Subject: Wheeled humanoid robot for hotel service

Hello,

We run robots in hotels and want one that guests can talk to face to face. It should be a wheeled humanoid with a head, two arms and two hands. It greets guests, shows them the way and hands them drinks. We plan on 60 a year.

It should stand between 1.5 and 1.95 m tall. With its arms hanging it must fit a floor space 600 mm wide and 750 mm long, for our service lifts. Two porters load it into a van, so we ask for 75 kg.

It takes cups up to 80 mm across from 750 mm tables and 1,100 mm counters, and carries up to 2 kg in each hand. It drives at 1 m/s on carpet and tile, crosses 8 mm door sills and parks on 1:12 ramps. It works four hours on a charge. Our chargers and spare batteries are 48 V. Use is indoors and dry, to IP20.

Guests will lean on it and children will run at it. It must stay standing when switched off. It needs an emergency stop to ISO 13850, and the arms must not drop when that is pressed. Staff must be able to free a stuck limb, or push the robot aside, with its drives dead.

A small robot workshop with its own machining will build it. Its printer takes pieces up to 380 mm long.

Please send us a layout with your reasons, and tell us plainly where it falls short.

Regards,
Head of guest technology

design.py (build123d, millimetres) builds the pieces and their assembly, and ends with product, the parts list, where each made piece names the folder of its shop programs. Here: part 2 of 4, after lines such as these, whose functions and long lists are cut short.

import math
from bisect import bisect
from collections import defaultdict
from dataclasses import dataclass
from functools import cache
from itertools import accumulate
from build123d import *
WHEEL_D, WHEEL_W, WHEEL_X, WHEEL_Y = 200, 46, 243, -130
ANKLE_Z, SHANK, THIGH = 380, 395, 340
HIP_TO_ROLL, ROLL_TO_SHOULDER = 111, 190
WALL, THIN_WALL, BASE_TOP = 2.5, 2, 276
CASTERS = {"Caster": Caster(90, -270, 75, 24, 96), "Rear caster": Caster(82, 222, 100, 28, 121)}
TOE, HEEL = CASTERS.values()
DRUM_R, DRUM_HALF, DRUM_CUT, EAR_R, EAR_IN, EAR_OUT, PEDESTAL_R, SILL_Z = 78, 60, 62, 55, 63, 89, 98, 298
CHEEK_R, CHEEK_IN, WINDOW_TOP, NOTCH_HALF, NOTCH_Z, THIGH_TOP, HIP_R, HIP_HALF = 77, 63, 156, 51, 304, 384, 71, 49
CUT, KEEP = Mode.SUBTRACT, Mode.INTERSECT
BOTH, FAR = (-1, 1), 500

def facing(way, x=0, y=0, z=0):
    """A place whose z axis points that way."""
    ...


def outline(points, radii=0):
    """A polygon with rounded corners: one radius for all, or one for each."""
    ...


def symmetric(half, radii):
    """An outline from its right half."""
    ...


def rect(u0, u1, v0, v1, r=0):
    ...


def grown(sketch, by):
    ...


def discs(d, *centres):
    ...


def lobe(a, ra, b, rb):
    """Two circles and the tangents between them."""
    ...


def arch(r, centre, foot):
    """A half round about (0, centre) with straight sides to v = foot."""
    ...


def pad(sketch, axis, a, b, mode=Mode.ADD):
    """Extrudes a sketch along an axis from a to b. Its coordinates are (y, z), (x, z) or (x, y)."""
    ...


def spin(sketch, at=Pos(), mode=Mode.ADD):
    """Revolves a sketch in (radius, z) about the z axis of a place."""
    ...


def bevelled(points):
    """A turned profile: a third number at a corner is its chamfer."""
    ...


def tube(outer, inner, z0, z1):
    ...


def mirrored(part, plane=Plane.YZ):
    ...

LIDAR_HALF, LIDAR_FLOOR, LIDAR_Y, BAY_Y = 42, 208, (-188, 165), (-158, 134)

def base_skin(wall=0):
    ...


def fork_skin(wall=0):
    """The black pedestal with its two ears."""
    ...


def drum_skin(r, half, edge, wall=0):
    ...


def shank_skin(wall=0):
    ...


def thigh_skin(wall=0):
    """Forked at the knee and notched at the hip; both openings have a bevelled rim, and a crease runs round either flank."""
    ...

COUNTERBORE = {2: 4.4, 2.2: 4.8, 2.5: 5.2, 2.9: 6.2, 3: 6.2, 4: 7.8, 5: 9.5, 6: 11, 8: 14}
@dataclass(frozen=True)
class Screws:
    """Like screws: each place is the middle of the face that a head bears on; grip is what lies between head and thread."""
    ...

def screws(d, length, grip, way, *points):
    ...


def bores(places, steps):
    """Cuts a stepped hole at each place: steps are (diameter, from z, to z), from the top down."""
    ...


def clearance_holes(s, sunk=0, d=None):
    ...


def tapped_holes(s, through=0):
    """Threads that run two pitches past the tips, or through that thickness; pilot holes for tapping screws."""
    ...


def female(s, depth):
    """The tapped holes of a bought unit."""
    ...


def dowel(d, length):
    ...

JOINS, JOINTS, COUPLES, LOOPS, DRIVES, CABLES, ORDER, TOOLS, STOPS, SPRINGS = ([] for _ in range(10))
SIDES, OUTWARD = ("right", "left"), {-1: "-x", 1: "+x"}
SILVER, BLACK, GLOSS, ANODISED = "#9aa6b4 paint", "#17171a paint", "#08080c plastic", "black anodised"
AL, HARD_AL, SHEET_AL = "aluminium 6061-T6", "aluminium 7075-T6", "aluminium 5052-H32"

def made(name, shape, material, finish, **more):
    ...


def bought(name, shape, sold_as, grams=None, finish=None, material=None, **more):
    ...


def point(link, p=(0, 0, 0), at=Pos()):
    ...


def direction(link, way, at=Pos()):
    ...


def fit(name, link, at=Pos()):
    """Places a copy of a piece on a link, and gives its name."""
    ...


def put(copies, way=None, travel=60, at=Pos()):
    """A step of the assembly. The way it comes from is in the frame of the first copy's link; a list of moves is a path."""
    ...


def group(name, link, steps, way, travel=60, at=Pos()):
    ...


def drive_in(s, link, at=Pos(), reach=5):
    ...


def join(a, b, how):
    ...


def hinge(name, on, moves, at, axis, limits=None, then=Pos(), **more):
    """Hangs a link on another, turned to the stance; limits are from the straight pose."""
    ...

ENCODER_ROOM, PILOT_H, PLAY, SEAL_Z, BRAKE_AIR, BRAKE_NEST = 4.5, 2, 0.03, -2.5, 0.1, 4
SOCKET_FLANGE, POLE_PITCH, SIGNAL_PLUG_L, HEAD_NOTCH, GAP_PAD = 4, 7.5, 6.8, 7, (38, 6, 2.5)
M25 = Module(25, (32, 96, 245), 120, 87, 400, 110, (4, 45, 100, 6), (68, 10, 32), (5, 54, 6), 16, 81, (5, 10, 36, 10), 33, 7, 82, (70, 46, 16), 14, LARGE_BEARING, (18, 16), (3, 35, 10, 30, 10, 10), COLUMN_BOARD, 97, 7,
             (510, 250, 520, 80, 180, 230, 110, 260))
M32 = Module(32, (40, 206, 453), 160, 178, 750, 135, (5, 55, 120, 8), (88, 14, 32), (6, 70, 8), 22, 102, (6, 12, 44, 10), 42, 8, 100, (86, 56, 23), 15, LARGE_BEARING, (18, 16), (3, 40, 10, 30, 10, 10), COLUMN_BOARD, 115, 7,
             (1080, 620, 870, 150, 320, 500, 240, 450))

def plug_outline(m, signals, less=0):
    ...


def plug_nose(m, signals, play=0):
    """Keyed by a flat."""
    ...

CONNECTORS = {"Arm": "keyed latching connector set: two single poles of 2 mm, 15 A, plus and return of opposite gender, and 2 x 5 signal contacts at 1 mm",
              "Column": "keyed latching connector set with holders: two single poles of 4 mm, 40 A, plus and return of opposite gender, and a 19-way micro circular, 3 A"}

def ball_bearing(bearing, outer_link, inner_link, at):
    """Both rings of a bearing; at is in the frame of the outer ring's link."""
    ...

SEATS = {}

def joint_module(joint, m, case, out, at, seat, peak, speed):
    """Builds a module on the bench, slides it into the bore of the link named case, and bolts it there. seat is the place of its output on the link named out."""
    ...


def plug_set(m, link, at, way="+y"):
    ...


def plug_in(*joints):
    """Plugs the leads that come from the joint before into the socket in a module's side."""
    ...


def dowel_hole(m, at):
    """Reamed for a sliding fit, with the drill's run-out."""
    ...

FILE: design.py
def module_seat(m, at, thick):
    """In a link: the H7 bore that pilots a housing, with its lead-in, the threads of the reducer's bolts and the hole of its dowel."""
    spin(outline([(0, -m.shoulder), (m.barrel / 2 + 0.5, -m.shoulder), (m.barrel / 2, -m.shoulder - 0.5), (m.barrel / 2, -m.shoulder - thick), (0, -m.shoulder - thick)]), at, CUT)
    tapped_holes(m.mount.at(at), through=thick if thick <= 4 * m.bolts[0] else 0)
    dowel_hole(m, at * m.case_pin)


def output_seat(m, at, bolts, depth, sunk=0):
    """In a link: the H7 bore for the output's pilot, which is also the cable way, and the holes of its bolts and its dowel."""
    spin(outline([(0, 0), (m.output[2] / 2 + 0.5, 0), (m.output[2] / 2, 0.5), (m.output[2] / 2, depth), (0, depth)]), at, CUT)
    clearance_holes(bolts.at(at), sunk)
    dowel_hole(m, at * m.output_pin)


def bearing_seat(m, at, depth):
    """In the idle side of a fork: the H7 seat of the bearing on the rear cover's journal."""
    r, top = m.idle[2] / 2 + 0.01, -m.length - m.stub
    spin(outline([(0, top), (r + 0.5, top), (r, top - 0.5), (r, top - m.idle[3]), (r - 1.5, top - m.idle[3]), (r - 1.5, top - depth), (0, top - depth)]), at, CUT)


def idle_side(joints, name, bolts, at=Pos()):
    """Bonds a bearing for each joint into the idle plate of a fork, slides it on the modules' journals, where the inner rings float, and bolts it on."""
    plate = fit(name, SEATS[joints[0]][2], at)
    steps = put(plate)
    for joint in joints:
        m, case, out, _, on_out = SEATS[joint]
        outer, inner = ball_bearing(m.idle, out, case, on_out * Pos(0, 0, -m.length - m.stub - m.idle[3]))
        join(outer, plate, "glue")
        steps += put([outer, inner], "+z", 20, on_out)
    return group(joint + " idle side", out, steps, "-z", 40, on_out) + drive_in(bolts, out, at)


# ---------------------------------------------------------------- how covers are held
@dataclass(frozen=True)
class Fixing:
    """A pair of covers parted at y = split. From behind, anchors hold the back to the frame, and ties hold the front to the back."""
    split: float
    ties: Screws
    anchors: Screws


def fixing(split, tie_d, ties, anchor, face, anchors):
    d, length, grip = anchor
    return Fixing(split, screws(tie_d, 9.5 if tie_d < 2.5 else 13, 3, "+y", *((x, split + 3, z) for x, z in ties)), screws(d, length, grip, "+y", *((x, face + grip, z) for x, z in anchors)))


def leave_bosses(f):
    """Takes the screw bosses out of the room inside a skin."""
    bores(f.ties.places, [(COUNTERBORE[f.ties.d] + 2.6, FAR, -FAR)])
    bores(f.anchors.places, [(COUNTERBORE[f.anchors.d] + 3, FAR, -f.anchors.grip)])


def hollow(skin, room, f):
    with BuildPart() as inside:
        add(room)
        leave_bosses(f)
    with BuildPart() as p:
        add(skin)
        add(inside.part, mode=CUT)
        clearance_holes(f.ties, sunk=FAR)
        tapped_holes(f.ties)
        clearance_holes(f.anchors, sunk=FAR)
    return p.part


EVERYWHERE = rect(-FAR, FAR, -FAR, FAR)
INSERT_GAP, BOND, LEDGE_W, LEDGE_T = 0.4, 0.2, 4, 1.5  # round a printed insert, and under it for the glue


def panel(shell, *limits):
    """What is left of a shell within, or outside, extruded outlines: each limit is (sketch, axis, from, to, mode)."""
    with BuildPart() as p:
        add(shell)
        for limit in limits:
            pad(*limit)
    return p.part


def bevel_rim(cover, skin, opening, size):
    """Chamfers the outer edge of an opening that was cut along y."""
    on_rim = lambda at: opening.wire().distance_to((at.X, at.Z, 0)) < PLAY and skin.shell().distance_to(at) < PLAY
    with BuildPart() as p:
        add(cover)
        chamfer([edge for edge in p.edges() if on_rim(edge @ 0.3) and on_rim(edge @ 0.7)], size)
    return p.part


def ledge(skin, wall, opening, wide, *span):
    """Behind an opening that was cut along an axis: the ledge on which its insert is bonded, flush with the skin."""
    with BuildPart() as seat:
        pad(opening, *span)
        add(skin(wall + BOND), mode=CUT)
    with BuildPart() as p:
        add(panel(skin(wall - 0.5), (grown(opening, 2.5) - grown(opening, -wide), *span, KEEP)))
        add(skin(wall + BOND + LEDGE_T), mode=CUT)
        add(seat.part, mode=CUT)
    return p.part


def below(axis, value):
    return EVERYWHERE, axis, -FAR, value, KEEP


def above(axis, value):
    return EVERYWHERE, axis, value, FAR, KEEP


def close_up(name, link, f, travel=120, front=None, back=None, at=Pos()):
    """Fits a pair of covers and drives their screws."""
    back = group(f"{link} {name} back", link, back, "+y", travel, at) if back else put(fit(name + " back", link, at), "+y", travel, at)
    front = group(f"{link} {name} front", link, front, "-y", travel, at) if front else put(fit(name + " front", link, at), "-y", travel, at)
    return back + drive_in(f.anchors, link, at) + front + drive_in(f.ties, link, at)


def bonded(name, link, to, way, at=Pos(), travel=40):
    copy = fit(name, link, at)
    join(copy, to, "glue")
    return put(copy, way, travel)


# ---------------------------------------------------------------- base
CHASSIS_Z, CHASSIS_TOP, DECK_T, POST_D, POST_X, POST_Y = 70, 78, 16, 22, 68, 56
CHASSIS_HALF, CHASSIS_FRONT, CHASSIS_BACK, CHASSIS_HIP, TAPER, TONGUE_HALF = 203, -216, 146, (184, 82), 35, 40
BEAM_W, BEAM_T = 36, 15
TURN_AT = Pos(0, 0, BASE_TOP + 2) * Rot(0, 0, 180)
DECK_TOP = BASE_TOP + 2 - M32.shoulder
POST_H = DECK_TOP - DECK_T - CHASSIS_TOP
POSTS = [(sx * POST_X, sy * POST_Y) for sx in BOTH for sy in BOTH]
AXLE_D, AXLE_FLAT, AXLE_END, BLOCK_X, BLOCK_W, BLOCK_TOP, SET_SCREWS = 16, 7, 175, 186, 34, 25, [(-4, 0), (8, 0)]
# The robot stands on its four castors. Both wheels hang on one cradle, which swings 10 up and 10 down and keeps the robot from rolling sideways; a spring over each axle
# presses them on the floor with half the robot's weight, which leaves the front castors loaded when it starts off upright.
# The castors put the tipping edges 246 ahead of the column and 194 behind it.
CRADLE_T, CRADLE_HALF, SWING_GAP, PIVOT_Y, PIVOT_D, PIVOT_L, PIVOT_IN, BUSH_D, BUSH_L = 12, 99, 11, 115, 8, 30, 17, 10, 12
CRADLE_TOP = CHASSIS_Z - SWING_GAP
PIVOT_Z = CRADLE_TOP - CRADLE_T / 2
PIVOT_AT = [Pos(0, PIVOT_Y, PIVOT_Z) * Rot(0, 0, turn) * Pos(CRADLE_HALF, 0) for turn in (180, 0)]
PIVOT_BLOCK = (1.2, 15.2)  # from the cradle's edge; the bush's flange lies between them
BLOCK_FOOT, BLOCK_HEAD, BLOCK_NOTCH = 22, 33, 26  # half lengths of an axle block's foot and head, and of its notch in the chassis
SPRING_D, SPRING_WIRE, SPRING_COILS, SPRING_FITTED, SPRING_FREE, SPRING_SEAT = 28, 3, 9, 62, 89, 4
SPRING_POST_D, SPRING_POSTS, SPRING_CAP_T = 18, [(7, -47), (7, 47)], 12
SPRING_CAP_Z = BLOCK_TOP + SPRING_FITTED - 2 * SPRING_SEAT
CONTACTOR_AT, CONTACTOR_H = [Pos(s * 30, -92, CHASSIS_TOP) for s in BOTH], 58
PACK_W, PACK_L, PACK_H, PACK_X, PACK_Y = 96, 170, 112, 132, -7
STRAP_W, STRAP_T, STRAP_R, STRAP_FOOT = 40, 1.5, 2, 20
POWER_BOARD, POWER_HOLES = (150, 86, 1.6), [(sx * 70, sy * 38) for sx in BOTH for sy in BOTH]
# No two plugs with different jobs are alike.
POWER_PLUGS = {"right pack": (-55, 33), "left pack": (-55, 20), "to contactors": (-35, 31), "from contactors": (-19, 31), "chopper": (2, 34), "precharge": (-30, -11), "trunk": (52, 32), "wheel driver": (52, 11),
               "charger": (-56, -35), "power switch": (-40, -35), "brake release": (-22, -37), "computer": (50, -35), "safety controller": (61, -22), "base hub": (66, -11)}
STANDOFF, MEGA_FIT_PEGS = 6, [(s * 6.2, -2.3) for s in BOTH]
POWER_AT = Pos(-85, -160, CHASSIS_TOP + STANDOFF)
# Flanged units on the chassis: place, and width, length and height of the case
UNITS = {"Wheel driver": (Pos(85, -160, CHASSIS_TOP), (126, 86, 31)), "Safety controller": (Pos(0, 0, CHASSIS_TOP), (80, 110, 24)),
         "Base hub": (Pos(66, 122, CHASSIS_TOP), (100, 46, 30)), "Brake chopper": (Pos(-66, 122, CHASSIS_TOP), (94, 41, 35))}
SHOE, SHOE_SEAM = (lobe((0, -300), r, (0, 15), r) for r in (160, 160.3))
ARC_END, BELT_Z = 140, 192  # lids and aprons are parted at the belt line so that they nest in the printer
ARC = outline([(-FAR, 96), (-198, 96), (-198, BELT_Z), (FAR, BELT_Z), (FAR, FAR), (-FAR, FAR)], [0, 12, 50, 0, 0, 0])
EYES = {"front": facing("-y", 0, -238, 150), "rear": facing("+y", 0, 214.5, 183), "left": facing("+x", 213, -12, 150), "right": facing("-x", -213, -12, 150)}
PANEL_Y, PANEL_Z, PANEL_HALF, PANEL_PITCH = 203, 160, 68, 26
SOCKETS = {name: facing("+y", k * PANEL_PITCH, PANEL_Y, PANEL_Z) for k, name in enumerate(("Power switch", "Charge socket", "Reset button", "Release button", "Release selector"), -2)}

POST_FOOT = screws(6, 20, 8, "-z", *((*p, CHASSIS_Z) for p in POSTS))
POST_HEAD = screws(6, 20, 8, "+z", *((*p, DECK_TOP - DECK_T + 8) for p in POSTS))
BLOCK_AT = [Pos(s * BLOCK_X, WHEEL_Y, WHEEL_D / 2) * Rot(0, 0, 90 - 90 * s) for s in BOTH]
BLOCK_BOLTS = screws(8, 30, CRADLE_T, "-z", *((0, s * 13, CRADLE_TOP - CRADLE_T - WHEEL_D / 2) for s in BOTH))
PIVOT_BOLTS = screws(6, 25, 18, "-z", *((sum(PIVOT_BLOCK) / 2, s * 13, CHASSIS_Z - 18 - PIVOT_Z) for s in BOTH))
SPRING_POST_FOOT = screws(6, 20, 8, "-z", *((*p, CHASSIS_Z - WHEEL_D / 2) for p in SPRING_POSTS))
SPRING_POST_HEAD = screws(6, 20, 8, "+z", *((*p, SPRING_CAP_Z + 8) for p in SPRING_POSTS))
CONTACTOR_SCREWS = screws(4, 12, 5, "+z", (-23.15, 0, 5), (23.15, 0, 5))
PACK_AT = [Pos(s * PACK_X, PACK_Y, CHASSIS_TOP) for s in BOTH]
STRAP_BOLTS = screws(5, 8, STRAP_T, "+z", *((0, s * (PACK_L / 2 + 12), STRAP_T) for s in BOTH))
POWER_SCREWS = screws(3, 12, STANDOFF + POWER_BOARD[2], "+z", *((*p, POWER_BOARD[2]) for p in POWER_HOLES))
UNIT_SCREWS = {name: screws(4, 10, 3, "+z", *((s * (size[0] / 2 + 6), 0, 3) for s in BOTH)) for name, (_, size) in UNITS.items()}
BEAM_BOLTS = {"Caster": screws(8, 20, 8, "-z", *((s * 24, TOE.y, CHASSIS_Z) for s in BOTH)), "Rear caster": screws(8, 20, 8, "-z", (-18, 155, CHASSIS_Z), (18, 155, CHASSIS_Z), (0, 176, CHASSIS_Z))}
HEEL_FOOT = [(36, CHASSIS_BACK), (11, 186)]  # between the circles that the rear castors sweep
LIDAR_SCREWS = screws(3, 8, WALL, "-z", (-18, 0, -WALL), (18, 0, -WALL))
LIDAR_AT = {side: Pos(0, y, LIDAR_FLOOR) for side, y in zip(("front", "rear"), LIDAR_Y)}
DOME_SCREWS = {side: screws(4, 12, 4, "+z", *((s * 92, way * 62, DECK_TOP + 4) for s in BOTH)) for side, way in zip(LIDAR_AT, BOTH)}  # outside the pedestal


def edge_screws(angle, *points):
    """From outside into the chassis plate's edge, which faces that angle there."""
    return Screws(4, 12, 4, tuple(Pos(x, y, (CHASSIS_Z + CHASSIS_TOP) / 2) * Rot(0, 0, angle) * facing("+x", 4) for x, y in points))


def taper_at(y):
    return CHASSIS_HIP[0] - (y - CHASSIS_HIP[1]) * math.tan(math.radians(TAPER))


# With the column in place the front lid slides off the fuses and plugs, and the skirts lift off the packs.
FOOT_SCREWS = {"front": [edge_screws(-90, *((s * 12, TOE.y - BEAM_W / 2) for s in BOTH))], "rear": [screws(4, 12, 4, "+y", *((s * 30, HEEL.y + BEAM_W / 2 + 4, HEEL.high + 6) for s in BOTH))],
               **{side: [edge_screws(-90, (s * 176, CHASSIS_FRONT)), edge_screws(90 - 90 * s, (s * CHASSIS_HALF, -20)), edge_screws(90 - (90 - TAPER) * s, (s * taper_at(100), 100))]
                  for s, side in zip(BOTH, SIDES)}}
EDGE_SCREWS = [bolts for side in ("front", *SIDES) for bolts in FOOT_SCREWS[side]]


def make_chassis_plate():
    """A tongue at either end carries a castor beam, and the axle blocks rise through a notch in either side."""
    inner, ahead, behind = BLOCK_X - BLOCK_W / 2 - 2, WHEEL_Y - BLOCK_NOTCH, WHEEL_Y + BLOCK_NOTCH
    half = [(TONGUE_HALF, TOE.y - BEAM_W / 2), (TONGUE_HALF, CHASSIS_FRONT), (CHASSIS_HALF, CHASSIS_FRONT), (CHASSIS_HALF, ahead), (inner, ahead), (inner, behind), (CHASSIS_HALF, behind),
            (CHASSIS_HALF, -5), CHASSIS_HIP, (taper_at(CHASSIS_BACK), CHASSIS_BACK), *HEEL_FOOT]
    radii = [6, 36, 23, 2, 4, 4, 2, 48, 24, 16, 16, 6]
    with BuildPart() as p:
        pad(symmetric(half, radii), "z", CHASSIS_Z, CHASSIS_TOP)
        for bolts in (POST_FOOT, *(SPRING_POST_FOOT.at(at) for at in BLOCK_AT), *BEAM_BOLTS.values()):
            clearance_holes(bolts)
        for bolts in (POWER_SCREWS.at(POWER_AT), *(UNIT_SCREWS[name].at(at) for name, (at, _) in UNITS.items()), *(CONTACTOR_SCREWS.at(at) for at in CONTACTOR_AT), *(STRAP_BOLTS.at(at) for at in PACK_AT),
                      *(PIVOT_BOLTS.at(at) for at in PIVOT_AT)):
            tapped_holes(bolts, through=CHASSIS_TOP - CHASSIS_Z)
        for bolts in EDGE_SCREWS:
            tapped_holes(bolts)
    return p.part


def make_caster_beam():
    end, under, top = TOE.x + BEAM_W / 2, TOE.high, TOE.high + BEAM_T
    with BuildPart() as p:
        pad(symmetric([(TONGUE_HALF, CHASSIS_TOP), (TONGUE_HALF, under), (end, under), (end, top)], [0, 11, 0, 3]), "y", TOE.y - BEAM_W / 2, TOE.y + BEAM_W / 2)
        tapped_holes(BEAM_BOLTS["Caster"])
        pad(discs(10, *((s * TOE.x, TOE.y) for s in BOTH)), "z", under, top, CUT)  # M10 for the castors' stems
    return p.part


def make_rear_caster_beam():
    """Stands on the chassis between the castors, and reaches over them."""
    end, under, top = HEEL.x + BEAM_W / 2, HEEL.high, HEEL.high + BEAM_T
    with BuildPart() as p:
        pad(symmetric([HEEL_FOOT[0], (end, HEEL.y - 8), (end, HEEL.y + BEAM_W / 2)], [6, 16, 16]), "z", under, top)
        pad(symmetric(HEEL_FOOT, [4, 6]), "z", CHASSIS_TOP, under)
        tapped_holes(BEAM_BOLTS["Rear caster"])
        tapped_holes(*FOOT_SCREWS["rear"])
        pad(discs(10, *((s * HEEL.x, HEEL.y) for s in BOTH)), "z", under, top, CUT)  # M10 for the castors' stems
    return p.part


def post(d, high):
    with BuildPart() as p:
        spin(bevelled([(0, 0), (d / 2, 0, 0.5), (d / 2, high, 0.5), (0, high)]))
        tapped_holes(screws(6, 20, 8, "-z", (0, 0, -8)))
        tapped_holes(screws(6, 20, 8, "+z", (0, 0, high + 8)))
    return p.part


def make_deck_post():
    return post(POST_D, POST_H)


def make_spring_post():
    return post(SPRING_POST_D, WHEEL_D / 2 + SPRING_CAP_Z - CHASSIS_TOP)


def make_deck():
    with BuildPart() as p:
        pad(rect(-POST_X - 34, POST_X + 34, -POST_Y - 16, POST_Y + 16, 12), "z", DECK_TOP - DECK_T, DECK_TOP)
        module_seat(M32, TURN_AT, DECK_T)
        clearance_holes(POST_HEAD, sunk=DECK_T)
        for bolts in DOME_SCREWS.values():
            tapped_holes(bolts, through=DECK_T)
    return p.part


def make_wheel_cradle():
    """Its front edge meets the chassis at the end of the wheels' rise."""
    end = BLOCK_X + BLOCK_W / 2
    with BuildPart() as p:
        pad(symmetric([(end, WHEEL_Y - BLOCK_NOTCH), (end, WHEEL_Y + BLOCK_NOTCH), (CRADLE_HALF, WHEEL_Y + 60), (CRADLE_HALF, PIVOT_Y + 12)], [4, 6, 40, 4]), "z", CRADLE_TOP - CRADLE_T, CRADLE_TOP)
        pad(rect(-40, 40, -80, 80, 24), "z", 0, FAR, CUT)
        pad(discs(18, *POSTS), "z", 0, FAR, CUT)  # round the heads of the deck posts' screws
        for block, pivot in zip(BLOCK_AT, PIVOT_AT):
            clearance_holes(BLOCK_BOLTS.at(block))
            bores([pivot * facing("+x")], [(PIVOT_D - PLAY, 0, -PIVOT_IN - 1.5)])
    return p.part


def make_pivot_block():
    with BuildPart() as p:
        pad(rect(-21, 21, -8, CHASSIS_Z - PIVOT_Z, [2, 2, 0, 0]), "x", *PIVOT_BLOCK)
        inner, outer = PIVOT_BLOCK
        spin(outline([(0, inner), (BUSH_D / 2 + 0.5, inner), (BUSH_D / 2, inner + 0.5), (BUSH_D / 2, outer), (0, outer)]), facing("+x"), CUT)
        clearance_holes(PIVOT_BOLTS, sunk=10)
    return p.part


def pivot_bush():
    face = PIVOT_BLOCK[0]
    with BuildPart() as p:
        spin(rect(PIVOT_D / 2 + 0.02, BUSH_D / 2 + 0.02, face - 1, face - 1 + BUSH_L), facing("+x"))
        spin(rect(PIVOT_D / 2 + 0.02, 7.5, face - 1, face), facing("+x"))
    return p.part


def make_axle_block():
    """Its foot stands on the cradle; its head meets the chassis at the end of the wheel's drop, and has the spring's seat."""
    foot, chin, half = CRADLE_TOP - WHEEL_D / 2, CHASSIS_TOP + SWING_GAP - WHEEL_D / 2, BLOCK_W / 2
    with BuildPart() as p:
        pad(symmetric([(BLOCK_FOOT, foot), (BLOCK_FOOT, chin), (BLOCK_HEAD, chin), (BLOCK_HEAD, BLOCK_TOP)], [0, 4.2, 0, 6]), "x", -half, half)
        spin(outline([(0, half), (AXLE_D / 2 + 0.5, half), (AXLE_D / 2, half - 0.5), (AXLE_D / 2, -half), (0, -half)]), facing("+x"), CUT)
        pad(discs(SPRING_D + 1), "z", BLOCK_TOP - SPRING_SEAT, BLOCK_TOP, CUT)
        pad(discs(8, *SET_SCREWS), "z", 0, BLOCK_TOP, CUT)  # M8 set screws on the axle's flat
        tapped_holes(BLOCK_BOLTS)
    return p.part


def make_spring_cap():
    with BuildPart() as p:
        for centre in SPRING_POSTS:
            pad(lobe((0, 0), SPRING_D / 2 + 4, centre, SPRING_POST_D / 2), "z", SPRING_CAP_Z, SPRING_CAP_Z + SPRING_CAP_T)
        pad(discs(SPRING_D + 1), "z", 0, SPRING_CAP_Z + SPRING_SEAT, CUT)
        clearance_holes(SPRING_POST_HEAD, sunk=10)
    return p.part


def make_wheel_spring():
    return tube(SPRING_D, SPRING_D - 2 * SPRING_WIRE, 0, SPRING_FITTED)


def contactor():
    with BuildPart() as p:
        spin(rect(0, 19.5, 0, CONTACTOR_H, [0, 0, 2, 0]))
        pad(lobe((-23, 0), 5, (23, 0), 5), "z", 0, CONTACTOR_SCREWS.grip)
        clearance_holes(CONTACTOR_SCREWS)
    return p.part


def make_battery_strap():
    a, b, t, r = PACK_L / 2, PACK_L / 2 + STRAP_FOOT, STRAP_T, STRAP_R
    with BuildPart() as p:
        pad(outline([(-b, 0), (-a, 0), (-a, PACK_H), (a, PACK_H), (a, 0), (b, 0), (b, t), (a + t, t), (a + t, PACK_H + t), (-a - t, PACK_H + t), (-a - t, t), (-b, t)],
                    [0, r + t, r, r, r + t, 0, 0, r, r + t, r + t, r, 0]), "x", -STRAP_W / 2, STRAP_W / 2)
        clearance_holes(STRAP_BOLTS)
    return p.part


def make_power_board():
    with BuildPart() as p:
        with BuildSketch():
            Rectangle(*POWER_BOARD[:2])
            with Locations(*POWER_HOLES):
                Circle(1.6, mode=CUT)
            with Locations(POWER_PLUGS["wheel driver"]), Locations(*MEGA_FIT_PEGS):
                Circle(1.5, mode=CUT)
        extrude(amount=POWER_BOARD[2])
    return p.part


@cache
def base_shell():
    with BuildPart() as room:
        add(base_skin(WALL))
        pad(EVERYWHERE, "z", BASE_TOP - WALL, FAR, CUT)
        for bolts in sum(FOOT_SCREWS.values(), []):
            bores(bolts.places, [(12, 70, -bolts.grip)])
        for bolts in DOME_SCREWS.values():
            bores(bolts.places, [(12, FAR, -bolts.grip)])
        bores(EYES.values(), [(17, 10, -10)])
        pad(rect(-PANEL_HALF - 4, PANEL_HALF + 4, PANEL_Z - 17, PANEL_Z + 17, 8), "y", PANEL_Y - 3, FAR, CUT)
    with BuildPart() as p:
        add(base_skin())
        add(room.part, mode=CUT)
        pad(discs(M32.od + 4), "z", DECK_TOP, FAR, CUT)
        for bolts in sum(FOOT_SCREWS.values(), []):
            clearance_holes(bolts, sunk=70)
        for side, at in LIDAR_AT.items():
            clearance_holes(DOME_SCREWS[side], sunk=FAR)
            clearance_holes(LIDAR_SCREWS.at(at))
            bores([at], [(12, 1, -WALL - 1)])
        bores(EYES.values(), [(12.2, 10, -11)])
        pad(rect(-PANEL_HALF, PANEL_HALF, PANEL_Z - 13, PANEL_Z + 13, 6), "y", PANEL_Y, FAR, CUT)
        bores(SOCKETS.values(), [(16.3, 1, -5)])
    return p.part


@cache
def base_front():
    return panel(base_shell(), (SHOE, "z", 0, FAR, KEEP), below("y", -2))

@cache
def base_rear():
    return panel(base_shell(), (SHOE + rect(-FAR, FAR, ARC_END, FAR), "z", 0, FAR, KEEP), above("y", -1.7))


def make_front_lid():
    return panel(base_front(), above("z", BELT_Z))


def make_front_apron():
    return panel(base_front(), below("z", BELT_Z))


def make_rear_lid():
    return panel(base_rear(), above("z", BELT_Z))


def make_rear_apron():
    return panel(base_rear(), below("z", BELT_Z))


@cache
def base_flank():
    return panel(base_shell(), (rect(20, FAR, -FAR, ARC_END - 0.3) - SHOE_SEAM, "z", 0, FAR, KEEP))


@cache
def make_left_skirt():
    return panel(base_flank(), (ARC, "x", 0, FAR, CUT), (lobe((WHEEL_Y, WHEEL_D / 2 + SWING_GAP), 14, (WHEEL_Y, 0), 14), "x", 0, FAR, CUT))


def make_right_skirt():
    return mirrored(make_left_skirt())


@cache
def make_left_arc():
    return panel(base_flank(), (ARC, "x", 0, FAR, KEEP))


def make_right_arc():
    return mirrored(make_left_arc())


def hub_stator():
    start = AXLE_END - WHEEL_X
    with BuildPart() as p:
        spin(bevelled([(3.5, start), (AXLE_D / 2 - 0.02, start, 0.5), (AXLE_D / 2 - 0.02, start + 28), (10, start + 28), (10, -13), (68, -13), (68, 13), (10, 13), (10, 19), (0, 19), (0, -13), (3.5, -13)]))
        pad(rect(-10, 10, AXLE_FLAT, 10), "z", start, start + 26, CUT)
    return p.part


def hub_rotor():
    half = WHEEL_W / 2
    with BuildPart() as p:
        spin(outline([(10.03, 2 - half), (78, 2 - half), (78, half - 2), (70, half - 2), (64, half), (0, half), (0, 19.1), (10.03, 19.1), (10.03, 13.1), (18, 13.1), (18, 17), (69, 17), (69, -17), (18, -17), (18, -13.1), (10.03, -13.1)]))
    return p.part


def make_wheel_cap():
    """The silver disc on the outside of a wheel."""
    with BuildPart() as p:
        pad(discs(152), "z", WHEEL_W / 2, WHEEL_W / 2 + 2)
    return p.part


def tyre():
    with BuildPart() as p:
        spin(rect(78, WHEEL_D / 2, -WHEEL_W / 2, WHEEL_W / 2, [0, 8, 8, 0]))
    return p.part


def caster_stem(c):
    top, z = c.high + BEAM_T, c.high
    with BuildPart() as p:
        spin(outline([(0, top), (5, top), (5, z), (18, z), (18, z - 6), (6, z - 6), (6, z - 12.1), (10, z - 12.1), (10, z - 15), (0, z - 15)]))
    return p.part


def caster_fork(c):
    axle, crown = (c.trail, c.d / 2), c.high - 12
    with BuildPart() as p:
        pad(outline([(-15, crown + 2), (c.trail - 6, axle[1] - 8), (c.trail + 10, axle[1] - 8), (15, crown + 2)], [0, 6, 6, 0]), "x", -15.5, 15.5)
        pad(rect(-12.6, 12.6, 0, crown), "y", -FAR, FAR, CUT)
        pad(discs(46), "z", crown, crown + 5.95)
        pad(discs(12.06), "z", crown - 2, c.high, CUT)
        pad(discs(8, axle), "x", -15.5, 15.5)
    return p.part


def caster_wheel(c):
    with BuildPart() as p:
        spin(rect(4.03, c.d / 2, -12.5, 12.5, [0, 6, 6, 0]), facing("+x"))
    return p.part


def battery_pack():
    with BuildPart() as p:
        pad(rect(-PACK_L / 2, PACK_L / 2, 0, PACK_H, 4), "x", -PACK_W / 2, PACK_W / 2)
        for s in BOTH:  # ribs that keep it under the strap
            pad(rect(s * (STRAP_W / 2 + 0.2), s * (STRAP_W / 2 + 4), -60, 60), "z", PACK_H, PACK_H + 2)
    return p.part


def flanged_unit(name):
    w, length, h = UNITS[name][1]
    with BuildPart() as p:
        pad(rect(-w / 2 - 12, w / 2 + 12, -length / 2, length / 2, 3), "z", 0, UNIT_SCREWS[name].grip)
        pad(rect(-w / 2, w / 2, -length / 2, length / 2, 2), "z", UNIT_SCREWS[name].grip, h)
        clearance_holes(UNIT_SCREWS[name])
    return p.part


def lidar():
    with BuildPart() as p:
        spin(outline([(0, 0), (26, 0), (26, 16), (23, 18), (21, 36), (0, 36)], [0, 0, 0, 0, 5, 0]))
        tapped_holes(LIDAR_SCREWS, through=7)
    return p.part


def wide_camera():
    with BuildPart() as p:
        spin(outline([(0, -20), (6, -20), (6, 1), (0, 1)], [0, 0, 2, 0]))
    return p.part


def panel_unit(d, deep, cap_d, cap_h):
    """A round switch or socket with a threaded barrel."""
    with BuildPart() as p:
        spin(outline([(0, -deep), (d / 2, -deep), (d / 2, 0), (d / 2 + 2, 0), (d / 2 + 2, cap_h / 2), (cap_d / 2, cap_h / 2), (cap_d / 2, cap_h), (0, cap_h)], [0] * 6 + [cap_h / 3, 0]))
    return p.part


def panel_nut(d, flats, high):
    with BuildPart() as p:
        with BuildSketch():
            RegularPolygon(flats / 2, 6, major_radius=False)
            Circle(d / 2, mode=CUT)
        extrude(amount=high)
    return p.part


def thread(male, d, pitch, z0, z1):
    return [{"male": male, "d": d, "pitch": pitch, "from": [0, 0, z0], "to": [0, 0, z1]}]


made("Chassis plate", make_chassis_plate, "mild steel S235", "zinc steel")
made("Caster beam", make_caster_beam, AL, "aluminium")
made("Rear caster beam", make_rear_caster_beam, AL, "aluminium")
made("Wheel cap", make_wheel_cap, SHEET_AL, "aluminium")
made("Deck post", make_deck_post, AL, "aluminium")
made("Deck", make_deck, AL, "aluminium")
made("Axle block", make_axle_block, AL, "aluminium")
made("Wheel cradle", make_wheel_cradle, AL, ANODISED)
made("Pivot block", make_pivot_block, AL, "aluminium")
made("Spring post", make_spring_post, AL, "aluminium")
made("Spring cap", make_spring_cap, AL, "aluminium")
made("Wheel spring", make_wheel_spring, "spring steel", "steel")
made("Battery strap", make_battery_strap, "steel DC01", "zinc steel")
made("Power board", make_power_board, "FR4", "green plastic")
made("Front lid", make_front_lid, "PA12", BLACK)
made("Front apron", make_front_apron, "PA12", BLACK)
made("Rear lid", make_rear_lid, "PA12", BLACK)
made("Rear apron", make_rear_apron, "PA12", BLACK)
made("Left skirt", make_left_skirt, "PA12", BLACK)
made("Right skirt", make_right_skirt, "PA12", BLACK)
made("Left arc", make_left_arc, "PA12", SILVER)
made("Right arc", make_right_arc, "PA12", SILVER)
# The wheels' brakes hold 120 N: they stop the robot from 1 m/s in 0.35 m, too gently to tip it, and park it on a 1:12 ramp.
HUB = "hub servo motor 8 inch, 48 V 150 W, with spring-applied brake 6 N m, 1024-line encoder, solid tyre"
bought("Hub motor stator", hub_stator, HUB, 2050, "steel", "steel")
bought("Hub motor rim", hub_rotor, HUB, 1100, BLACK, "aluminium")
bought("Tyre", tyre, HUB, 600, "#2c2c2e rubber", "rubber")
for end, pair in CASTERS.items():
    castor = f"swivel castor {pair.d} mm, 80 kg, M10 stem, elastic tread"
    bought(f"{end} stem", lambda c=pair: caster_stem(c), castor, 65, "zinc steel", "steel", threads=thread(True, 10, 1.5, pair.high, pair.high + BEAM_T))
    bought(f"{end} fork", lambda c=pair: caster_fork(c), castor, 140 if pair is TOE else 180, "zinc steel", "steel")
    bought(f"{end} wheel", lambda c=pair: caster_wheel(c), castor, 110 if pair is TOE else 190, "#2c2c2e plastic", "PA6")
bought("Battery pack", battery_pack, "lithium battery pack 48 V 10 Ah 30 A for parallel use, with fuse, BMS protection, thermistor and XT60 lead", 3400, "#23324a plastic")
bought("Pivot bush", pivot_bush, "PTFE-lined flanged bush 8 x 10 x 12", 3, "steel", "steel")
bought("Pin 8x30", lambda: dowel(PIVOT_D, PIVOT_L), "ISO2338 8x30")
bought("Contactor", contactor, "sealed DC contactor 100 A with mirror contact, 12 V 5.5 W coil with suppressor", 190, "black plastic")
bought("Wheel driver", lambda: flanged_unit("Wheel driver"), "dual servo driver 48 V 2 x 15 A, CAN, with quick-stop input, two brake outputs with a release input, and inertial sensor", 420, "aluminium")
bought("Safety controller", lambda: flanged_unit("Safety controller"), "safety controller 12 V 3 W: two pulsed stop channels, reset and enable inputs, two instant 48 V outputs, three timed outputs with contact feedback", 190, "#c8a41e plastic")
bought("Base hub", lambda: flanged_unit("Base hub"), "sensor hub 12 V 5 W: single-pair Ethernet uplink, two lidar and four camera ports with fused supply, CAN, digital outputs", 170, "aluminium")
bought("Brake chopper", lambda: flanged_unit("Brake chopper"), "shunt regulator for a 48 V rail, opens at 56 V, 30 A peak, with resistor and 8,800 uF", 190, "aluminium")
bought("Reset button", lambda: panel_unit(16, 26, 14, 3), "momentary push switch 16 mm, 48 V 2 A", 14, "stainless steel", threads=thread(True, 16, 1, 0, -14))
bought("Release button", lambda: panel_unit(16, 26, 14, 3), "momentary push switch 16 mm, 48 V 2 A, yellow", 14, "#c8a41e plastic", threads=thread(True, 16, 1, 0, -14))
bought("Release selector", lambda: panel_unit(16, 26, 12, 8), "rotary selector switch 16 mm, five positions, 48 V 2 A", 16, "black plastic", threads=thread(True, 16, 1, 0, -14))
bought("Lidar", lidar, "lidar sensor 12 V 2 W", 110, GLOSS, threads=female(LIDAR_SCREWS, 7))
bought("Wide camera", wide_camera, "wide-angle camera 12 mm, 12 V 0.5 W", 5, GLOSS)
bought("Power switch", lambda: panel_unit(16, 26, 14, 3), "latching push switch 16 mm, 48 V 5 A", 14, "stainless steel", threads=thread(True, 16, 1, 0, -14))
bought("Charge socket", lambda: panel_unit(16, 18, 15, 6), "charging socket GX16, 60 V 7 A", 14, "stainless steel", threads=thread(True, 16, 1, 0, -14))
bought("Panel nut M16", lambda: panel_nut(16, 19, 3), "panel nut M16 x 1", 2.5, "stainless steel", "steel", threads=thread(False, 16, 1, 0, 3))
bought("Board standoff", lambda: tube(6, 3.2, 0, STANDOFF), f"spacer sleeve M3 x {STANDOFF}", 1, "brass", "brass")
bought("Set screw", lambda: mirrored(dowel(8, 12), Plane.XY), "ISO4026 M8x12")


def panel_mounted(name, nut, link, at, thick):
    return put(fit(name, link, at), "+z", 50, at) + put(fit(nut, link, at * Pos(0, 0, -thick - 3)), "-z", 35, at)


def suspension():
    """The cradle's pieces are placed as if on the base."""
    rise, drop = (math.floor(100 * math.degrees(SWING_GAP / (PIVOT_Y - WHEEL_Y + reach))) / 100 for reach in (BLOCK_NOTCH, BLOCK_HEAD))
    hinge("suspension", "base", "cradle", Pos(0, PIVOT_Y, PIVOT_Z), "+x", (-rise, drop), then=Pos(0, -PIVOT_Y, -PIVOT_Z))
    cradle = fit("Wheel cradle", "cradle")
    steps = put(cradle)
    for at in PIVOT_AT:
        pin, block, bush = fit("Pin 8x30", "cradle", at * facing("+x", -PIVOT_IN)), fit("Pivot block", "base", at), fit("Pivot bush", "base", at)
        join(pin, cradle, "press")
        join(bush, block, "press")
        steps += put(pin, "+x", 30, at) + group(block.lower(), "base", put(block) + put(bush, "-x", 20, at), "+x", 30, at)
    steps = group("cradle", "cradle", steps, "-z", 40) + [step for at in PIVOT_AT for step in drive_in(PIVOT_BOLTS, "base", at)]
    for s, side, at in zip(BOTH, SIDES, BLOCK_AT):
        wheel, hub, turn, seat = side + " wheel", Pos(s * WHEEL_X, WHEEL_Y, WHEEL_D / 2), Rot(0, 90 * s, 90 * s), at * Pos(0, 0, BLOCK_TOP - SPRING_SEAT)
        steps += put(block := fit("Axle block", "cradle", at), "+z") + drive_in(BLOCK_BOLTS, "cradle", at)
        hinge(wheel, "cradle", wheel, hub, "+x")
        motor = [fit("Hub motor stator", "cradle", hub * turn), fit("Hub motor rim", wheel, turn)]
        steps += put([*motor, fit("Tyre", wheel, turn)], OUTWARD[s], 50) + put([fit("Set screw", "cradle", at * Pos(*p, AXLE_FLAT + 12)) for p in SET_SCREWS], "+z", 20)
        steps += bonded("Wheel cap", wheel, motor[1], OUTWARD[s], turn)
        DRIVES.append({"joint": wheel, "by": motor, "rated": 10, "peak": 25, "speed": 573, "brake": True})
        steps += put([fit("Spring post", "base", at * Pos(*p, CHASSIS_TOP - WHEEL_D / 2)) for p in SPRING_POSTS], "+z") + drive_in(SPRING_POST_FOOT, "base", at)
        steps += put(spring := fit("Wheel spring", "base", seat), "+z") + put(fit("Spring cap", "base", at), "+z") + drive_in(SPRING_POST_HEAD, "base", at)
        SPRINGS.append({"copy": spring, "from": ["base", point("base", (0, 0, SPRING_FITTED), seat)], "to": ["cradle", point("cradle", at=seat)]})
    STOPS.extend({"joint": "suspension", "at": end, "between": [copy, "Chassis plate-1"]} for end, copy in ((-rise, cradle), (drop, block)))
    return steps


def build_base():
    steps = put(fit("Chassis plate", "base"))
    for end, c in CASTERS.items():
        steps += put(fit(f"{end} beam", "base"), "+z") + drive_in(BEAM_BOLTS[end], "base")
        for k, s in enumerate(BOTH, 1):
            link, at = f"{end.lower()} {k}", Pos(s * c.x, c.y)
            hinge(link + " swivel", "base", link, at, "+z")
            hinge(link + " wheel", link, link + " wheel", Pos(0, c.trail, c.d / 2), "+x")
            steps += put([fit(f"{end} stem", "base", at), fit(f"{end} fork", link), fit(f"{end} wheel", link + " wheel")], "-z", 20)
    steps += suspension()
    for pack in PACK_AT:
        steps += put(fit("Battery pack", "base", pack), "+z") + put(fit("Battery strap", "base", pack), "+z", 130) + drive_in(STRAP_BOLTS, "base", pack)
    steps += put([fit("Board standoff", "base", POWER_AT * Pos(*p, -STANDOFF)) for p in POWER_HOLES], "+z") + put(fit("Power board", "base", POWER_AT), "+z", 130) + drive_in(POWER_SCREWS, "base", POWER_AT)
    for name, (at, _) in UNITS.items():
        steps += put(fit(name, "base", at), "+z", 130) + drive_in(UNIT_SCREWS[name], "base", at)
    for at in CONTACTOR_AT:
        steps += put(fit("Contactor", "base", at), "+z", 130) + drive_in(CONTACTOR_SCREWS, "base", at)
    steps += put([fit("Deck post", "base", Pos(*p, CHASSIS_TOP)) for p in POSTS], "+z", 130) + drive_in(POST_FOOT, "base") + put(fit("Deck", "base"), "+z") + drive_in(POST_HEAD, "base")
    hinge("column turn", "base", "turntable", Pos(), "+z", (-90, 90))
    return steps + joint_module("column turn", M32, "base", "turntable", TURN_AT, TURN_AT, 350, 60) + plug_in("column turn")


def cover_base():
    steps = []
    for side, fixings in FOOT_SCREWS.items():
        cover = fit(side.title() + (" apron" if side in LIDAR_AT else " skirt"), "base")
        fittings = put(cover) + bonded("Wide camera", "base", cover, direction("base", "+z", EYES[side]), EYES[side])
        if side in SIDES:
            fittings += bonded(f"{side.title()} arc", "base", cover, "+z", travel=200)
        for name, at in SOCKETS.items() if side == "rear" else ():
            fittings += panel_mounted(name, "Panel nut M16", "base", at, 3)
        steps += group(f"base {side}", "base", fittings, "+z", 250) + [step for bolts in fixings for step in drive_in(bolts, "base")]
        if at := LIDAR_AT.get(side):
            lid = put(fit(f"{side.title()} lid", "base")) + put(fit("Lidar", "base", at), "+z", 80) + drive_in(LIDAR_SCREWS, "base", at)
            steps += group(f"{side} lid", "base", lid, "-y" if side == "front" else "+y", 250) + drive_in(DOME_SCREWS[side], "base", reach=60)
    return steps


# ---------------------------------------------------------------- column
PLATE_IN, PLATE_OUT, PLATE_R, HIP_PLATE_R = 66, 77, 46, 38
TABLE_Z, TABLE_T, TABLE_HALF, TRUNK_HALF, LEG_FACE, HIP_OUT_X = BASE_TOP + 2, 16, 50, 7, 56, 46
LEG_OUT, HIP_AT = facing("+x", LEG_FACE), facing("+x", HIP_OUT_X)
HIP_OUT = HIP_AT * Rot(0, 0, 90)
SHANK_FACE, SHANK_T, SHANK_HALF, SHANK_SEAM, RING_FLAT = LEG_FACE - M32.shoulder, 38, 36, 80, 66  # the covers are parted at the seam to fit the printer
WEB_Y, WEB_T, WEB_Z = 22, 12, (178, 256)
HIP_FACE, HIP_RING_T, ROLL_Y, ROLL_RING_T = HIP_OUT_X - M25.shoulder, 36, -31, 30
ROLL_OUT = facing("-y", 0, ROLL_Y)
YOKE_T, YOKE_R, YAW_Z = 14, 36, 71
YAW_OUT = facing("-z", z=YAW_Z) * Rot(0, 0, 180)
ANKLE_AT, KNEE_AT, ROLL_AT = LEG_OUT * Rot(0, 0, 90), Pos(0, 0, SHANK) * LEG_OUT * Rot(0, 0, -90), Pos(0, 0, HIP_TO_ROLL) * ROLL_OUT * Rot(0, 0, 180)
# The hip's socket faces back and the waist roll's down. The leads between them lie fast on the hip block, under its cover and a hood, where the thigh never comes.
HIP_COVER_TOP, HOOD_HALF, HOOD_Y = 55, 14, 66

TABLE_BOLTS = M32.output_screws(20, 9)
LEG_BOLTS = M32.output_screws(25, 14)
HIP_BOLTS = M25.output_screws(30, 22)
YOKE_BOLTS = M25.output_screws(16, 8)
EAR_BOLTS = {s: screws(6, 16, 4.5, OUTWARD[s], *((s * (PLATE_IN + 4.5), y, TABLE_Z + TABLE_T / 2) for y in (-29, -16, 16, 29))) for s in BOTH}
DOWEL_SEAT, DOWEL_EYE, DOWELS = 7.97, 8.02, [facing("+x", PLATE_OUT, s * 42, TABLE_Z + TABLE_T / 2) for s in BOTH]  # they carry the ankle's torque
FORK_SCREWS = {s: screws(3, 12, 5, OUTWARD[s], *((s * (PLATE_OUT + 5), y, 315) for y in (-32, 32))) for s in BOTH}
WEB_BOLTS = {s: screws(6, 16, 4.5, OUTWARD[s], *((s * (PLATE_IN + 4.5), WEB_Y, z) for z in (WEB_Z[0] + 9, sum(WEB_Z) / 2, WEB_Z[1] - 9))) for s in BOTH}
SHANK_MID, SHANK_WEB, POCKET_X = SHANK_FACE - SHANK_T / 2, 5, PLATE_IN + 4
CAP_SCREW = screws(3, 12, 6, "+z", (SHANK_MID, 0, RING_FLAT + 6))
CAP_AT = (Rot(180, 0, 0), Pos(0, 0, SHANK))
CHEEK_SCREW = screws(3, 10, 4, "-z", ((PLATE_IN + PLATE_OUT) / 2, 0, -PLATE_R - 3))
ANKLE_FIX = fixing(0, 2.9, [(28, 72), (-41, 72)], (4, 12, 5), SHANK_HALF, [(SHANK_MID, 70)])
SHANK_FIX = fixing(0, 2.9, [(28, 100), (28, 318), (-42, 318)], (4, 12, 5), SHANK_HALF, [(SHANK_MID, 120), (SHANK_MID, 290)])
THIGH_FIX = fixing(0, 2.9, [(s * x, z) for s in BOTH for x, z in ((45, 168), (58, 276))], (4, 12, 4), WEB_Y + WEB_T / 2, [(s * 36, sum(WEB_Z) / 2) for s in BOTH])
# Where the leads from two modules' outputs meet, one set ends in in-line sockets as slim as the plugs: the link, and the piece and the place that carry their holder
COUPLER_L, COUPLER_H, COUPLER_MOUTH = 20, 4.5, 6
COUPLERS = {"turntable": ("Ankle drive plate-1", facing("+x", PLATE_OUT, 0, ANKLE_Z - 30) * Rot(0, 0, 90)), "thigh": ("Thigh drive plate-1", facing("+x", POCKET_X, 0, 130) * Rot(0, 0, 90)),
            "waist": ("Waist yoke-1", facing("-y", 0, ROLL_Y - YOKE_T, 29))}
HIP_FIX = fixing(0, 2.9, [(-26, -61), (26, -61)], (3, 8, 2.5), M25.od / 2, [(HIP_FACE - HIP_RING_T + 8, 29)])


def make_turntable():
    with BuildPart() as p:
        pad(rect(-PLATE_IN, PLATE_IN, -TABLE_HALF, TABLE_HALF, 2), "z", TABLE_Z, TABLE_Z + TABLE_T)
        output_seat(M32, TURN_AT, TABLE_BOLTS, TABLE_T, sunk=TABLE_T)
        pad(rect(0, FAR, -TRUNK_HALF, TRUNK_HALF), "z", TABLE_Z + 6, FAR, CUT)  # trunk groove
        bores(DOWELS, [(DOWEL_SEAT, 0, -20.5), (7.85, -20.5, -21.5)])
        for s in BOTH:
            tapped_holes(EAR_BOLTS[s])
    return p.part


def ankle_plate(s):
    with BuildPart() as p:
        pad(lobe((0, ANKLE_Z), PLATE_R, (0, TABLE_Z - 10), TABLE_HALF + 1), "x", s * PLATE_IN, s * PLATE_OUT)
        pad(EVERYWHERE, "z", 0, TABLE_Z, CUT)
        clearance_holes(EAR_BOLTS[s], sunk=10)
        tapped_holes(FORK_SCREWS[s], through=PLATE_OUT - PLATE_IN)
    return p.part


def make_ankle_drive_plate():
    with BuildPart() as p:
        add(ankle_plate(1))
        pad(discs(M32.output[0] - 2, (0, ANKLE_Z)), "x", LEG_FACE, PLATE_IN)
        output_seat(M32, Pos(0, 0, ANKLE_Z) * LEG_OUT, LEG_BOLTS, 30, sunk=10)
        pad(lobe((0, TABLE_Z + 12), TRUNK_HALF, (0, TABLE_Z + 34), TRUNK_HALF), "x", 0, FAR, CUT)  # trunk slot
        bores(DOWELS, [(DOWEL_EYE, 0, PLATE_IN - PLATE_OUT)])
    return p.part


def make_ankle_idle_plate():
    with BuildPart() as p:
        add(ankle_plate(-1))
        bearing_seat(M32, Pos(0, 0, ANKLE_Z) * LEG_OUT, 30)
    return p.part


def make_fork_cover():
    """Front and back are the same piece."""
    with BuildPart() as room:
        add(fork_skin(WALL))
        for s in BOTH:
            bores(FORK_SCREWS[s].places, [(10, 20, -FORK_SCREWS[s].grip)])
    with BuildPart() as p:
        add(fork_skin())
        add(room.part, mode=CUT)
        pad(discs(M32.output[0], (0, ANKLE_Z)), "x", -PLATE_OUT, PLATE_OUT, CUT)
        for s in BOTH:
            clearance_holes(FORK_SCREWS[s], sunk=20)
        pad(*below("y", -0.1))
    return p.part


def make_ankle_cap():
    """The silver disc on either ear of the pedestal."""
    with BuildPart() as p:
        spin(outline([(0, 0), (EAR_R - 14, 0), (EAR_R - 14, 1.5), (EAR_R - 18, 4), (0, 4)]))
    return p.part


def make_shank_frame():
    """A channel between two rings, which hold the ankle and knee modules."""
    back = SHANK_FACE - SHANK_T
    with BuildPart() as p:
        with BuildSketch(Plane.YZ.offset(back)) as side:
            add(discs(M32.od, (0, 0), (0, SHANK)))
            add(rect(-SHANK_HALF, SHANK_HALF, 0, SHANK))
            fillet([v for v in side.vertices() if abs(abs(v.X) - SHANK_HALF) < 0.01], 12)
            add(rect(-RING_FLAT, RING_FLAT, -RING_FLAT, SHANK + RING_FLAT), mode=KEEP)
        extrude(amount=SHANK_T)
        pad(rect(7 - SHANK_HALF, SHANK_HALF - 7, 80, SHANK - 80, 12), "x", back, SHANK_FACE - SHANK_WEB, CUT)
        for at, cap in zip((ANKLE_AT, KNEE_AT), CAP_AT):
            module_seat(M32, at, SHANK_T)
            tapped_holes(CAP_SCREW.at(cap))
        tapped_holes(ANKLE_FIX.anchors)
        tapped_holes(SHANK_FIX.anchors, through=7)
    return p.part


@cache
def shank_shell():
    both = Fixing(0, *(Screws(a.d, a.length, a.grip, a.places + b.places) for a, b in ((ANKLE_FIX.ties, SHANK_FIX.ties), (ANKLE_FIX.anchors, SHANK_FIX.anchors))))
    return panel(hollow(shank_skin(), shank_skin(WALL), both), (discs(102, (0, 0), (0, SHANK)), "x", -FAR, FAR, CUT))


def make_ankle_cover_front():
    return panel(shank_shell(), (rect(-FAR, 0, -FAR, SHANK_SEAM), "x", -FAR, FAR, KEEP))


def make_ankle_cover_back():
    return panel(shank_shell(), (rect(0, FAR, -FAR, SHANK_SEAM), "x", -FAR, FAR, KEEP))


def make_shank_cover_front():
    return panel(shank_shell(), (rect(-FAR, 0, SHANK_SEAM + 0.3, FAR), "x", -FAR, FAR, KEEP))


def make_shank_cover_back():
    return panel(shank_shell(), (rect(0, FAR, SHANK_SEAM + 0.3, FAR), "x", -FAR, FAR, KEEP))


def make_shank_cap():
    """The black end of the shank, over the knee and under the ankle."""
    with BuildPart() as room:
        add(drum_skin(DRUM_R, DRUM_HALF, 12, WALL))
        bores(CAP_SCREW.places, [(16, 30, -CAP_SCREW.grip)])
    with BuildPart() as p:
        add(drum_skin(DRUM_R, DRUM_HALF, 12))
        add(room.part, mode=CUT)
        pad(*above("z", DRUM_CUT + 0.3))
        clearance_holes(CAP_SCREW, sunk=30)
    return p.part


def thigh_plate(s):
    with BuildPart() as p:
        pad(lobe((0, 0), PLATE_R, (0, THIGH), HIP_PLATE_R), "x", s * PLATE_IN, s * PLATE_OUT)
        pad(*above("z", 1 - PLATE_R))
        clearance_holes(WEB_BOLTS[s], sunk=10)
        tapped_holes(CHEEK_SCREW.at(Rot(0, 0, 90 - 90 * s)))
        for z0, z1, half in ((56, 172, 32), (262, 298, 28)):
            pad(rect(-half, half, z0, z1, 12), "x", s * POCKET_X, s * PLATE_OUT, CUT)
    return p.part


def make_thigh_drive_plate():
    with BuildPart() as p:
        add(thigh_plate(1))
        pad(discs(M32.output[0] - 2), "x", LEG_FACE, PLATE_IN)
        pad(discs(M25.output[0], (0, THIGH)), "x", HIP_OUT_X, PLATE_IN)
        output_seat(M32, LEG_OUT, LEG_BOLTS, 40, sunk=10)
        output_seat(M25, Pos(0, 0, THIGH) * HIP_OUT, HIP_BOLTS, 40, sunk=10)
        pad(rect(-TRUNK_HALF, TRUNK_HALF, 0, THIGH), "x", POCKET_X, PLATE_OUT, CUT)  # trunk groove
    return p.part


def make_thigh_idle_plate():
    with BuildPart() as p:
        add(thigh_plate(-1))
        pad(discs(52, (0, THIGH)), "x", HIP_OUT_X - M25.length - M25.stub, -PLATE_IN)
        bearing_seat(M32, LEG_OUT, 40)
        bearing_seat(M25, Pos(0, 0, THIGH) * HIP_OUT, 40)
    return p.part


def make_thigh_web():
    with BuildPart() as p:
        pad(rect(-PLATE_IN, PLATE_IN, *WEB_Z), "y", WEB_Y - WEB_T / 2, WEB_Y + WEB_T / 2)
        pad(discs(44, (0, sum(WEB_Z) / 2)), "y", -FAR, FAR, CUT)
        for s in BOTH:
            tapped_holes(WEB_BOLTS[s])
        tapped_holes(THIGH_FIX.anchors, through=WEB_T)
    return p.part


@cache
def thigh_shell():
    return panel(hollow(thigh_skin(), thigh_skin(WALL), THIGH_FIX), (discs(M32.output[0]), "x", -PLATE_IN - 2, PLATE_IN + 2, CUT),
                 (discs(2 * HIP_R + 3, (0, THIGH)), "x", -NOTCH_HALF - 4, NOTCH_HALF + 4, CUT))


THIGH_SEAM = 6  # the covers end here to fit the printer


def make_thigh_cover_front():
    return panel(thigh_shell(), (rect(-FAR, 0, THIGH_SEAM, FAR), "x", -FAR, FAR, KEEP))


def make_thigh_cover_back():
    return panel(thigh_shell(), (rect(0, FAR, THIGH_SEAM, FAR), "x", -FAR, FAR, KEEP))


def make_knee_cheek():
    """The round end of either prong of the thigh."""
    with BuildPart() as room:
        add(thigh_skin(WALL))
        bores(CHEEK_SCREW.places, [(9.5, 60, -CHEEK_SCREW.grip)])
    with BuildPart() as p:
        add(thigh_skin())
        pad(rect(10, FAR, -FAR, THIGH_SEAM - 0.3), "y", -FAR, FAR, KEEP)
        add(room.part, mode=CUT)
        pad(arch(M32.output[0] / 2, 0, 20), "x", 0, PLATE_IN, CUT)
        clearance_holes(CHEEK_SCREW, sunk=60)
    return p.part


def make_hip_bracket():
    """Two crossed rings: the hip module's below, the waist roll module's above."""
    r = M25.od / 2
    with BuildPart() as p:
        pad(arch(r, 0, FAR) & rect(-r, r, -FAR, HIP_TO_ROLL / 2, [0, 0, 0, 26]), "x", HIP_FACE - HIP_RING_T, HIP_FACE)
        pad(rect(ROLL_Y + M25.shoulder + ROLL_RING_T, FAR, 39, FAR), "x", -FAR, FAR, CUT)  # step under the hip cover
        pad(lobe((0, HIP_TO_ROLL), r, (0, 0), 28) & rect(-FAR, FAR, HIP_TO_ROLL / 2, FAR), "y", ROLL_Y + M25.shoulder, ROLL_Y + M25.shoulder + ROLL_RING_T)
        module_seat(M25, HIP_AT, HIP_RING_T)
        module_seat(M25, ROLL_AT, ROLL_RING_T)
        tapped_holes(HIP_FIX.anchors)
    return p.part


@cache
def hip_shell():
    def hooded(wall):
        with BuildPart() as p:
            add(drum_skin(HIP_R, HIP_HALF, 10, wall))
            pad(rect(wall - HOOD_HALF, HOOD_HALF - wall, 20, HOOD_Y - wall, 5 - wall), "z", 15, HIP_R)
        return p.part

    return panel(hollow(hooded(0), hooded(WALL), HIP_FIX), (discs(84), "x", -FAR, FAR, CUT), below("z", HIP_COVER_TOP))


def make_hip_cover_front():
    return panel(hip_shell(), below("y", 0))


def make_hip_cover_back():
    return panel(hip_shell(), above("y", 0))


def make_waist_yoke():
    """An angle from the roll module's output to the yaw module's."""
    with BuildPart() as p:
        pad(arch(YOKE_R, 0, YAW_Z), "y", ROLL_Y - YOKE_T, ROLL_Y)
        pad(arch(YOKE_R, 0, ROLL_Y), "z", YAW_Z - YOKE_T, YAW_Z)
        pad(*above("z", -30))  # clears the thigh when the hip is fully bent
        for at in (ROLL_OUT, YAW_OUT):
            output_seat(M25, at, YOKE_BOLTS, YOKE_T, sunk=YOKE_T - YOKE_BOLTS.grip)
        pad(rect(-POLE_PITCH - 3, POLE_PITCH + 3, YAW_Z - 25, YAW_Z - 5, 6), "y", -FAR, 0, CUT)  # trunk way
    return p.part


def cable_clip():
    with BuildPart() as p:
        pad(rect(-TRUNK_HALF - 1, TRUNK_HALF + 1, 0, 6.5, [0, 0, 2, 2]) - rect(0.6 - TRUNK_HALF, TRUNK_HALF - 0.6, 1.1, 5.3, 1), "y", -7, 7)
    return p.part


def trunk_coupler():
    """An in-line socket; its mouth is y = 0."""
    with BuildPart() as p:
        pad(plug_outline(M25, False), "y", -COUPLER_L, 0)
        pad(plug_nose(M25, False, 0.02), "y", -M25.plug[2], 0, CUT)
    return p.part


def coupler_holder():
    with BuildPart() as p:
        pad(rect(-POLE_PITCH - COUPLER_H, POLE_PITCH + COUPLER_H, 0, 2 * COUPLER_H - 0.2, [0, 0, 4, 4]), "y", COUPLER_MOUTH - 14, COUPLER_MOUTH)
        pad(discs(M25.plug[0] + 0.04, *((x, COUPLER_H) for x, _ in M25.poles)), "y", -FAR, FAR, CUT)
    return p.part

def couple_up(link):
    carrier, at = COUPLERS[link]
    steps = bonded("Coupler holder", link, carrier, direction("base", "+z", at), at, 15)
    steps += put([fit("Trunk coupler", link, at * Pos(x, COUPLER_MOUTH, COUPLER_H)) for x, _ in M25.poles], "-y", 15, at)
    return steps + plug_set(M25, link, at * Pos(0, COUPLER_MOUTH, COUPLER_H - M25.poles[0][1]))


bought("Trunk coupler", trunk_coupler, CONNECTORS["Column"], 2.5, "black plastic")
bought("Coupler holder", coupler_holder, CONNECTORS["Column"], 1.5, "black plastic")
bought("Pin 8x20", lambda: dowel(8, 20), "ISO2338 8x20")
bought("Cable clip", cable_clip, "self-adhesive flat cable clip 13 x 4", 1, "black plastic", "PA6")
made("Turntable", make_turntable, AL, "aluminium")
made("Ankle drive plate", make_ankle_drive_plate, AL, "aluminium")
made("Ankle idle plate", make_ankle_idle_plate, AL, "aluminium")
made("Shank frame", make_shank_frame, AL, "aluminium")
made("Thigh drive plate", make_thigh_drive_plate, AL, ANODISED)
made("Thigh idle plate", make_thigh_idle_plate, AL, ANODISED)
made("Thigh web", make_thigh_web, AL, "aluminium")
made("Hip bracket", make_hip_bracket, AL, ANODISED)
made("Waist yoke", make_waist_yoke, HARD_AL, ANODISED)
made("Fork cover", make_fork_cover, "PA12", BLACK)
made("Ankle cap", make_ankle_cap, "PA12", SILVER)
made("Ankle cover front", make_ankle_cover_front, "PA12", SILVER)
made("Ankle cover back", make_ankle_cover_back, "PA12", SILVER)
made("Shank cover front", make_shank_cover_front, "PA12", SILVER)
made("Shank cover back", make_shank_cover_back, "PA12", SILVER)
made("Shank cap", make_shank_cap, "PA12", BLACK)
made("Thigh cover front", make_thigh_cover_front, "PA12", SILVER)
made("Thigh cover back", make_thigh_cover_back, "PA12", SILVER)
made("Knee cheek", make_knee_cheek, "PA12", SILVER)
made("Hip cover front", make_hip_cover_front, "PA12", BLACK)
made("Hip cover back", make_hip_cover_back, "PA12", BLACK)


def build_column():
    hinge("ankle", "turntable", "shank", Pos(0, 0, ANKLE_Z), "+x", (0, 70))
    hinge("knee", "shank", "thigh", Pos(0, 0, SHANK), "-x", (0, 130))
    hinge("hip", "thigh", "hip block", Pos(0, 0, THIGH), "+x", (-15, 90))
    hinge("waist roll", "hip block", "waist", Pos(0, 0, HIP_TO_ROLL), "+y", (-15, 15))
    table = put(fit("Turntable", "turntable"))
    pins = [fit("Pin 8x20", "turntable", at * Pos(0, 0, -20)) for at in DOWELS]
    for pin in pins:
        join(pin, "Turntable-1", "press")
    steps = group("turntable", "turntable", table + put(pins, "+x", 20), "+z") + drive_in(TABLE_BOLTS, "turntable", TURN_AT)
    steps += put(fit("Ankle drive plate", "turntable"), "+x") + drive_in(EAR_BOLTS[1], "turntable")
    shank = put(fit("Shank frame", "shank"))
    for z in (160, SHANK - 160):
        shank += bonded("Cable clip", "shank", "Shank frame-1", "-x", facing("-x", SHANK_FACE - SHANK_WEB, 0, z) * Rot(0, 0, 90))
    ankle = joint_module("ankle", M32, "shank", "turntable", ANKLE_AT, Pos(0, 0, ANKLE_Z) * LEG_OUT, 350, 45)
    knee = joint_module("knee", M32, "shank", "thigh", KNEE_AT, LEG_OUT, 300, 60)
    caps = [step for at in CAP_AT for step in put(fit("Shank cap", "shank", at), "+z", 20, at) + drive_in(CAP_SCREW, "shank", at)]
    steps += group("shank", "shank", shank + ankle + knee + caps, "-x", 160) + drive_in(LEG_BOLTS, "turntable", Pos(0, 0, ANKLE_Z) * LEG_OUT) + couple_up("turntable")
    steps += idle_side(["ankle"], "Ankle idle plate", EAR_BOLTS[-1])
    steps += put(fit("Thigh drive plate", "thigh"), "+x") + drive_in(LEG_BOLTS, "thigh", LEG_OUT) + put(fit("Thigh web", "thigh"), "-x") + drive_in(WEB_BOLTS[1], "thigh")
    for z in (76, 280):
        steps += bonded("Cable clip", "thigh", "Thigh drive plate-1", "+x", facing("+x", POCKET_X, 0, z) * Rot(0, 0, 90))
    block = put(fit("Hip bracket", "hip block"))
    hip = joint_module("hip", M25, "hip block", "thigh", HIP_AT, Pos(0, 0, THIGH) * HIP_OUT, 200, 60)
    roll = joint_module("waist roll", M25, "hip block", "waist", ROLL_AT, ROLL_OUT, 120, 60)
    steps += group("hip block", "hip block", block + hip + roll, "-x", 160) + drive_in(HIP_BOLTS, "thigh", Pos(0, 0, THIGH) * HIP_OUT)
    steps += idle_side(["knee", "hip"], "Thigh idle plate", WEB_BOLTS[-1]) + plug_in("ankle", "knee", "hip", "waist roll") + couple_up("thigh")
    steps += close_up("Ankle cover", "shank", ANKLE_FIX) + close_up("Shank cover", "shank", SHANK_FIX) + close_up("Hip cover", "hip block", HIP_FIX) + close_up("Thigh cover", "thigh", THIGH_FIX)
    halves = []
    for turn in (Rot(0, 0, 0), Rot(0, 0, 180)):
        steps += put(fit("Knee cheek", "thigh", turn), "-z", 70) + drive_in(CHEEK_SCREW, "thigh", turn, 40) + put(half := fit("Fork cover", "turntable", turn), "-y", 120, turn)
        halves.append((half, turn))
    for half, turn in halves:
        steps += bonded("Ankle cap", "turntable", half, direction("base", "+x", turn), turn * facing("+x", EAR_OUT, 0, ANKLE_Z))
    return steps + drive_in(FORK_SCREWS[-1], "turntable") + drive_in(FORK_SCREWS[1], "turntable")
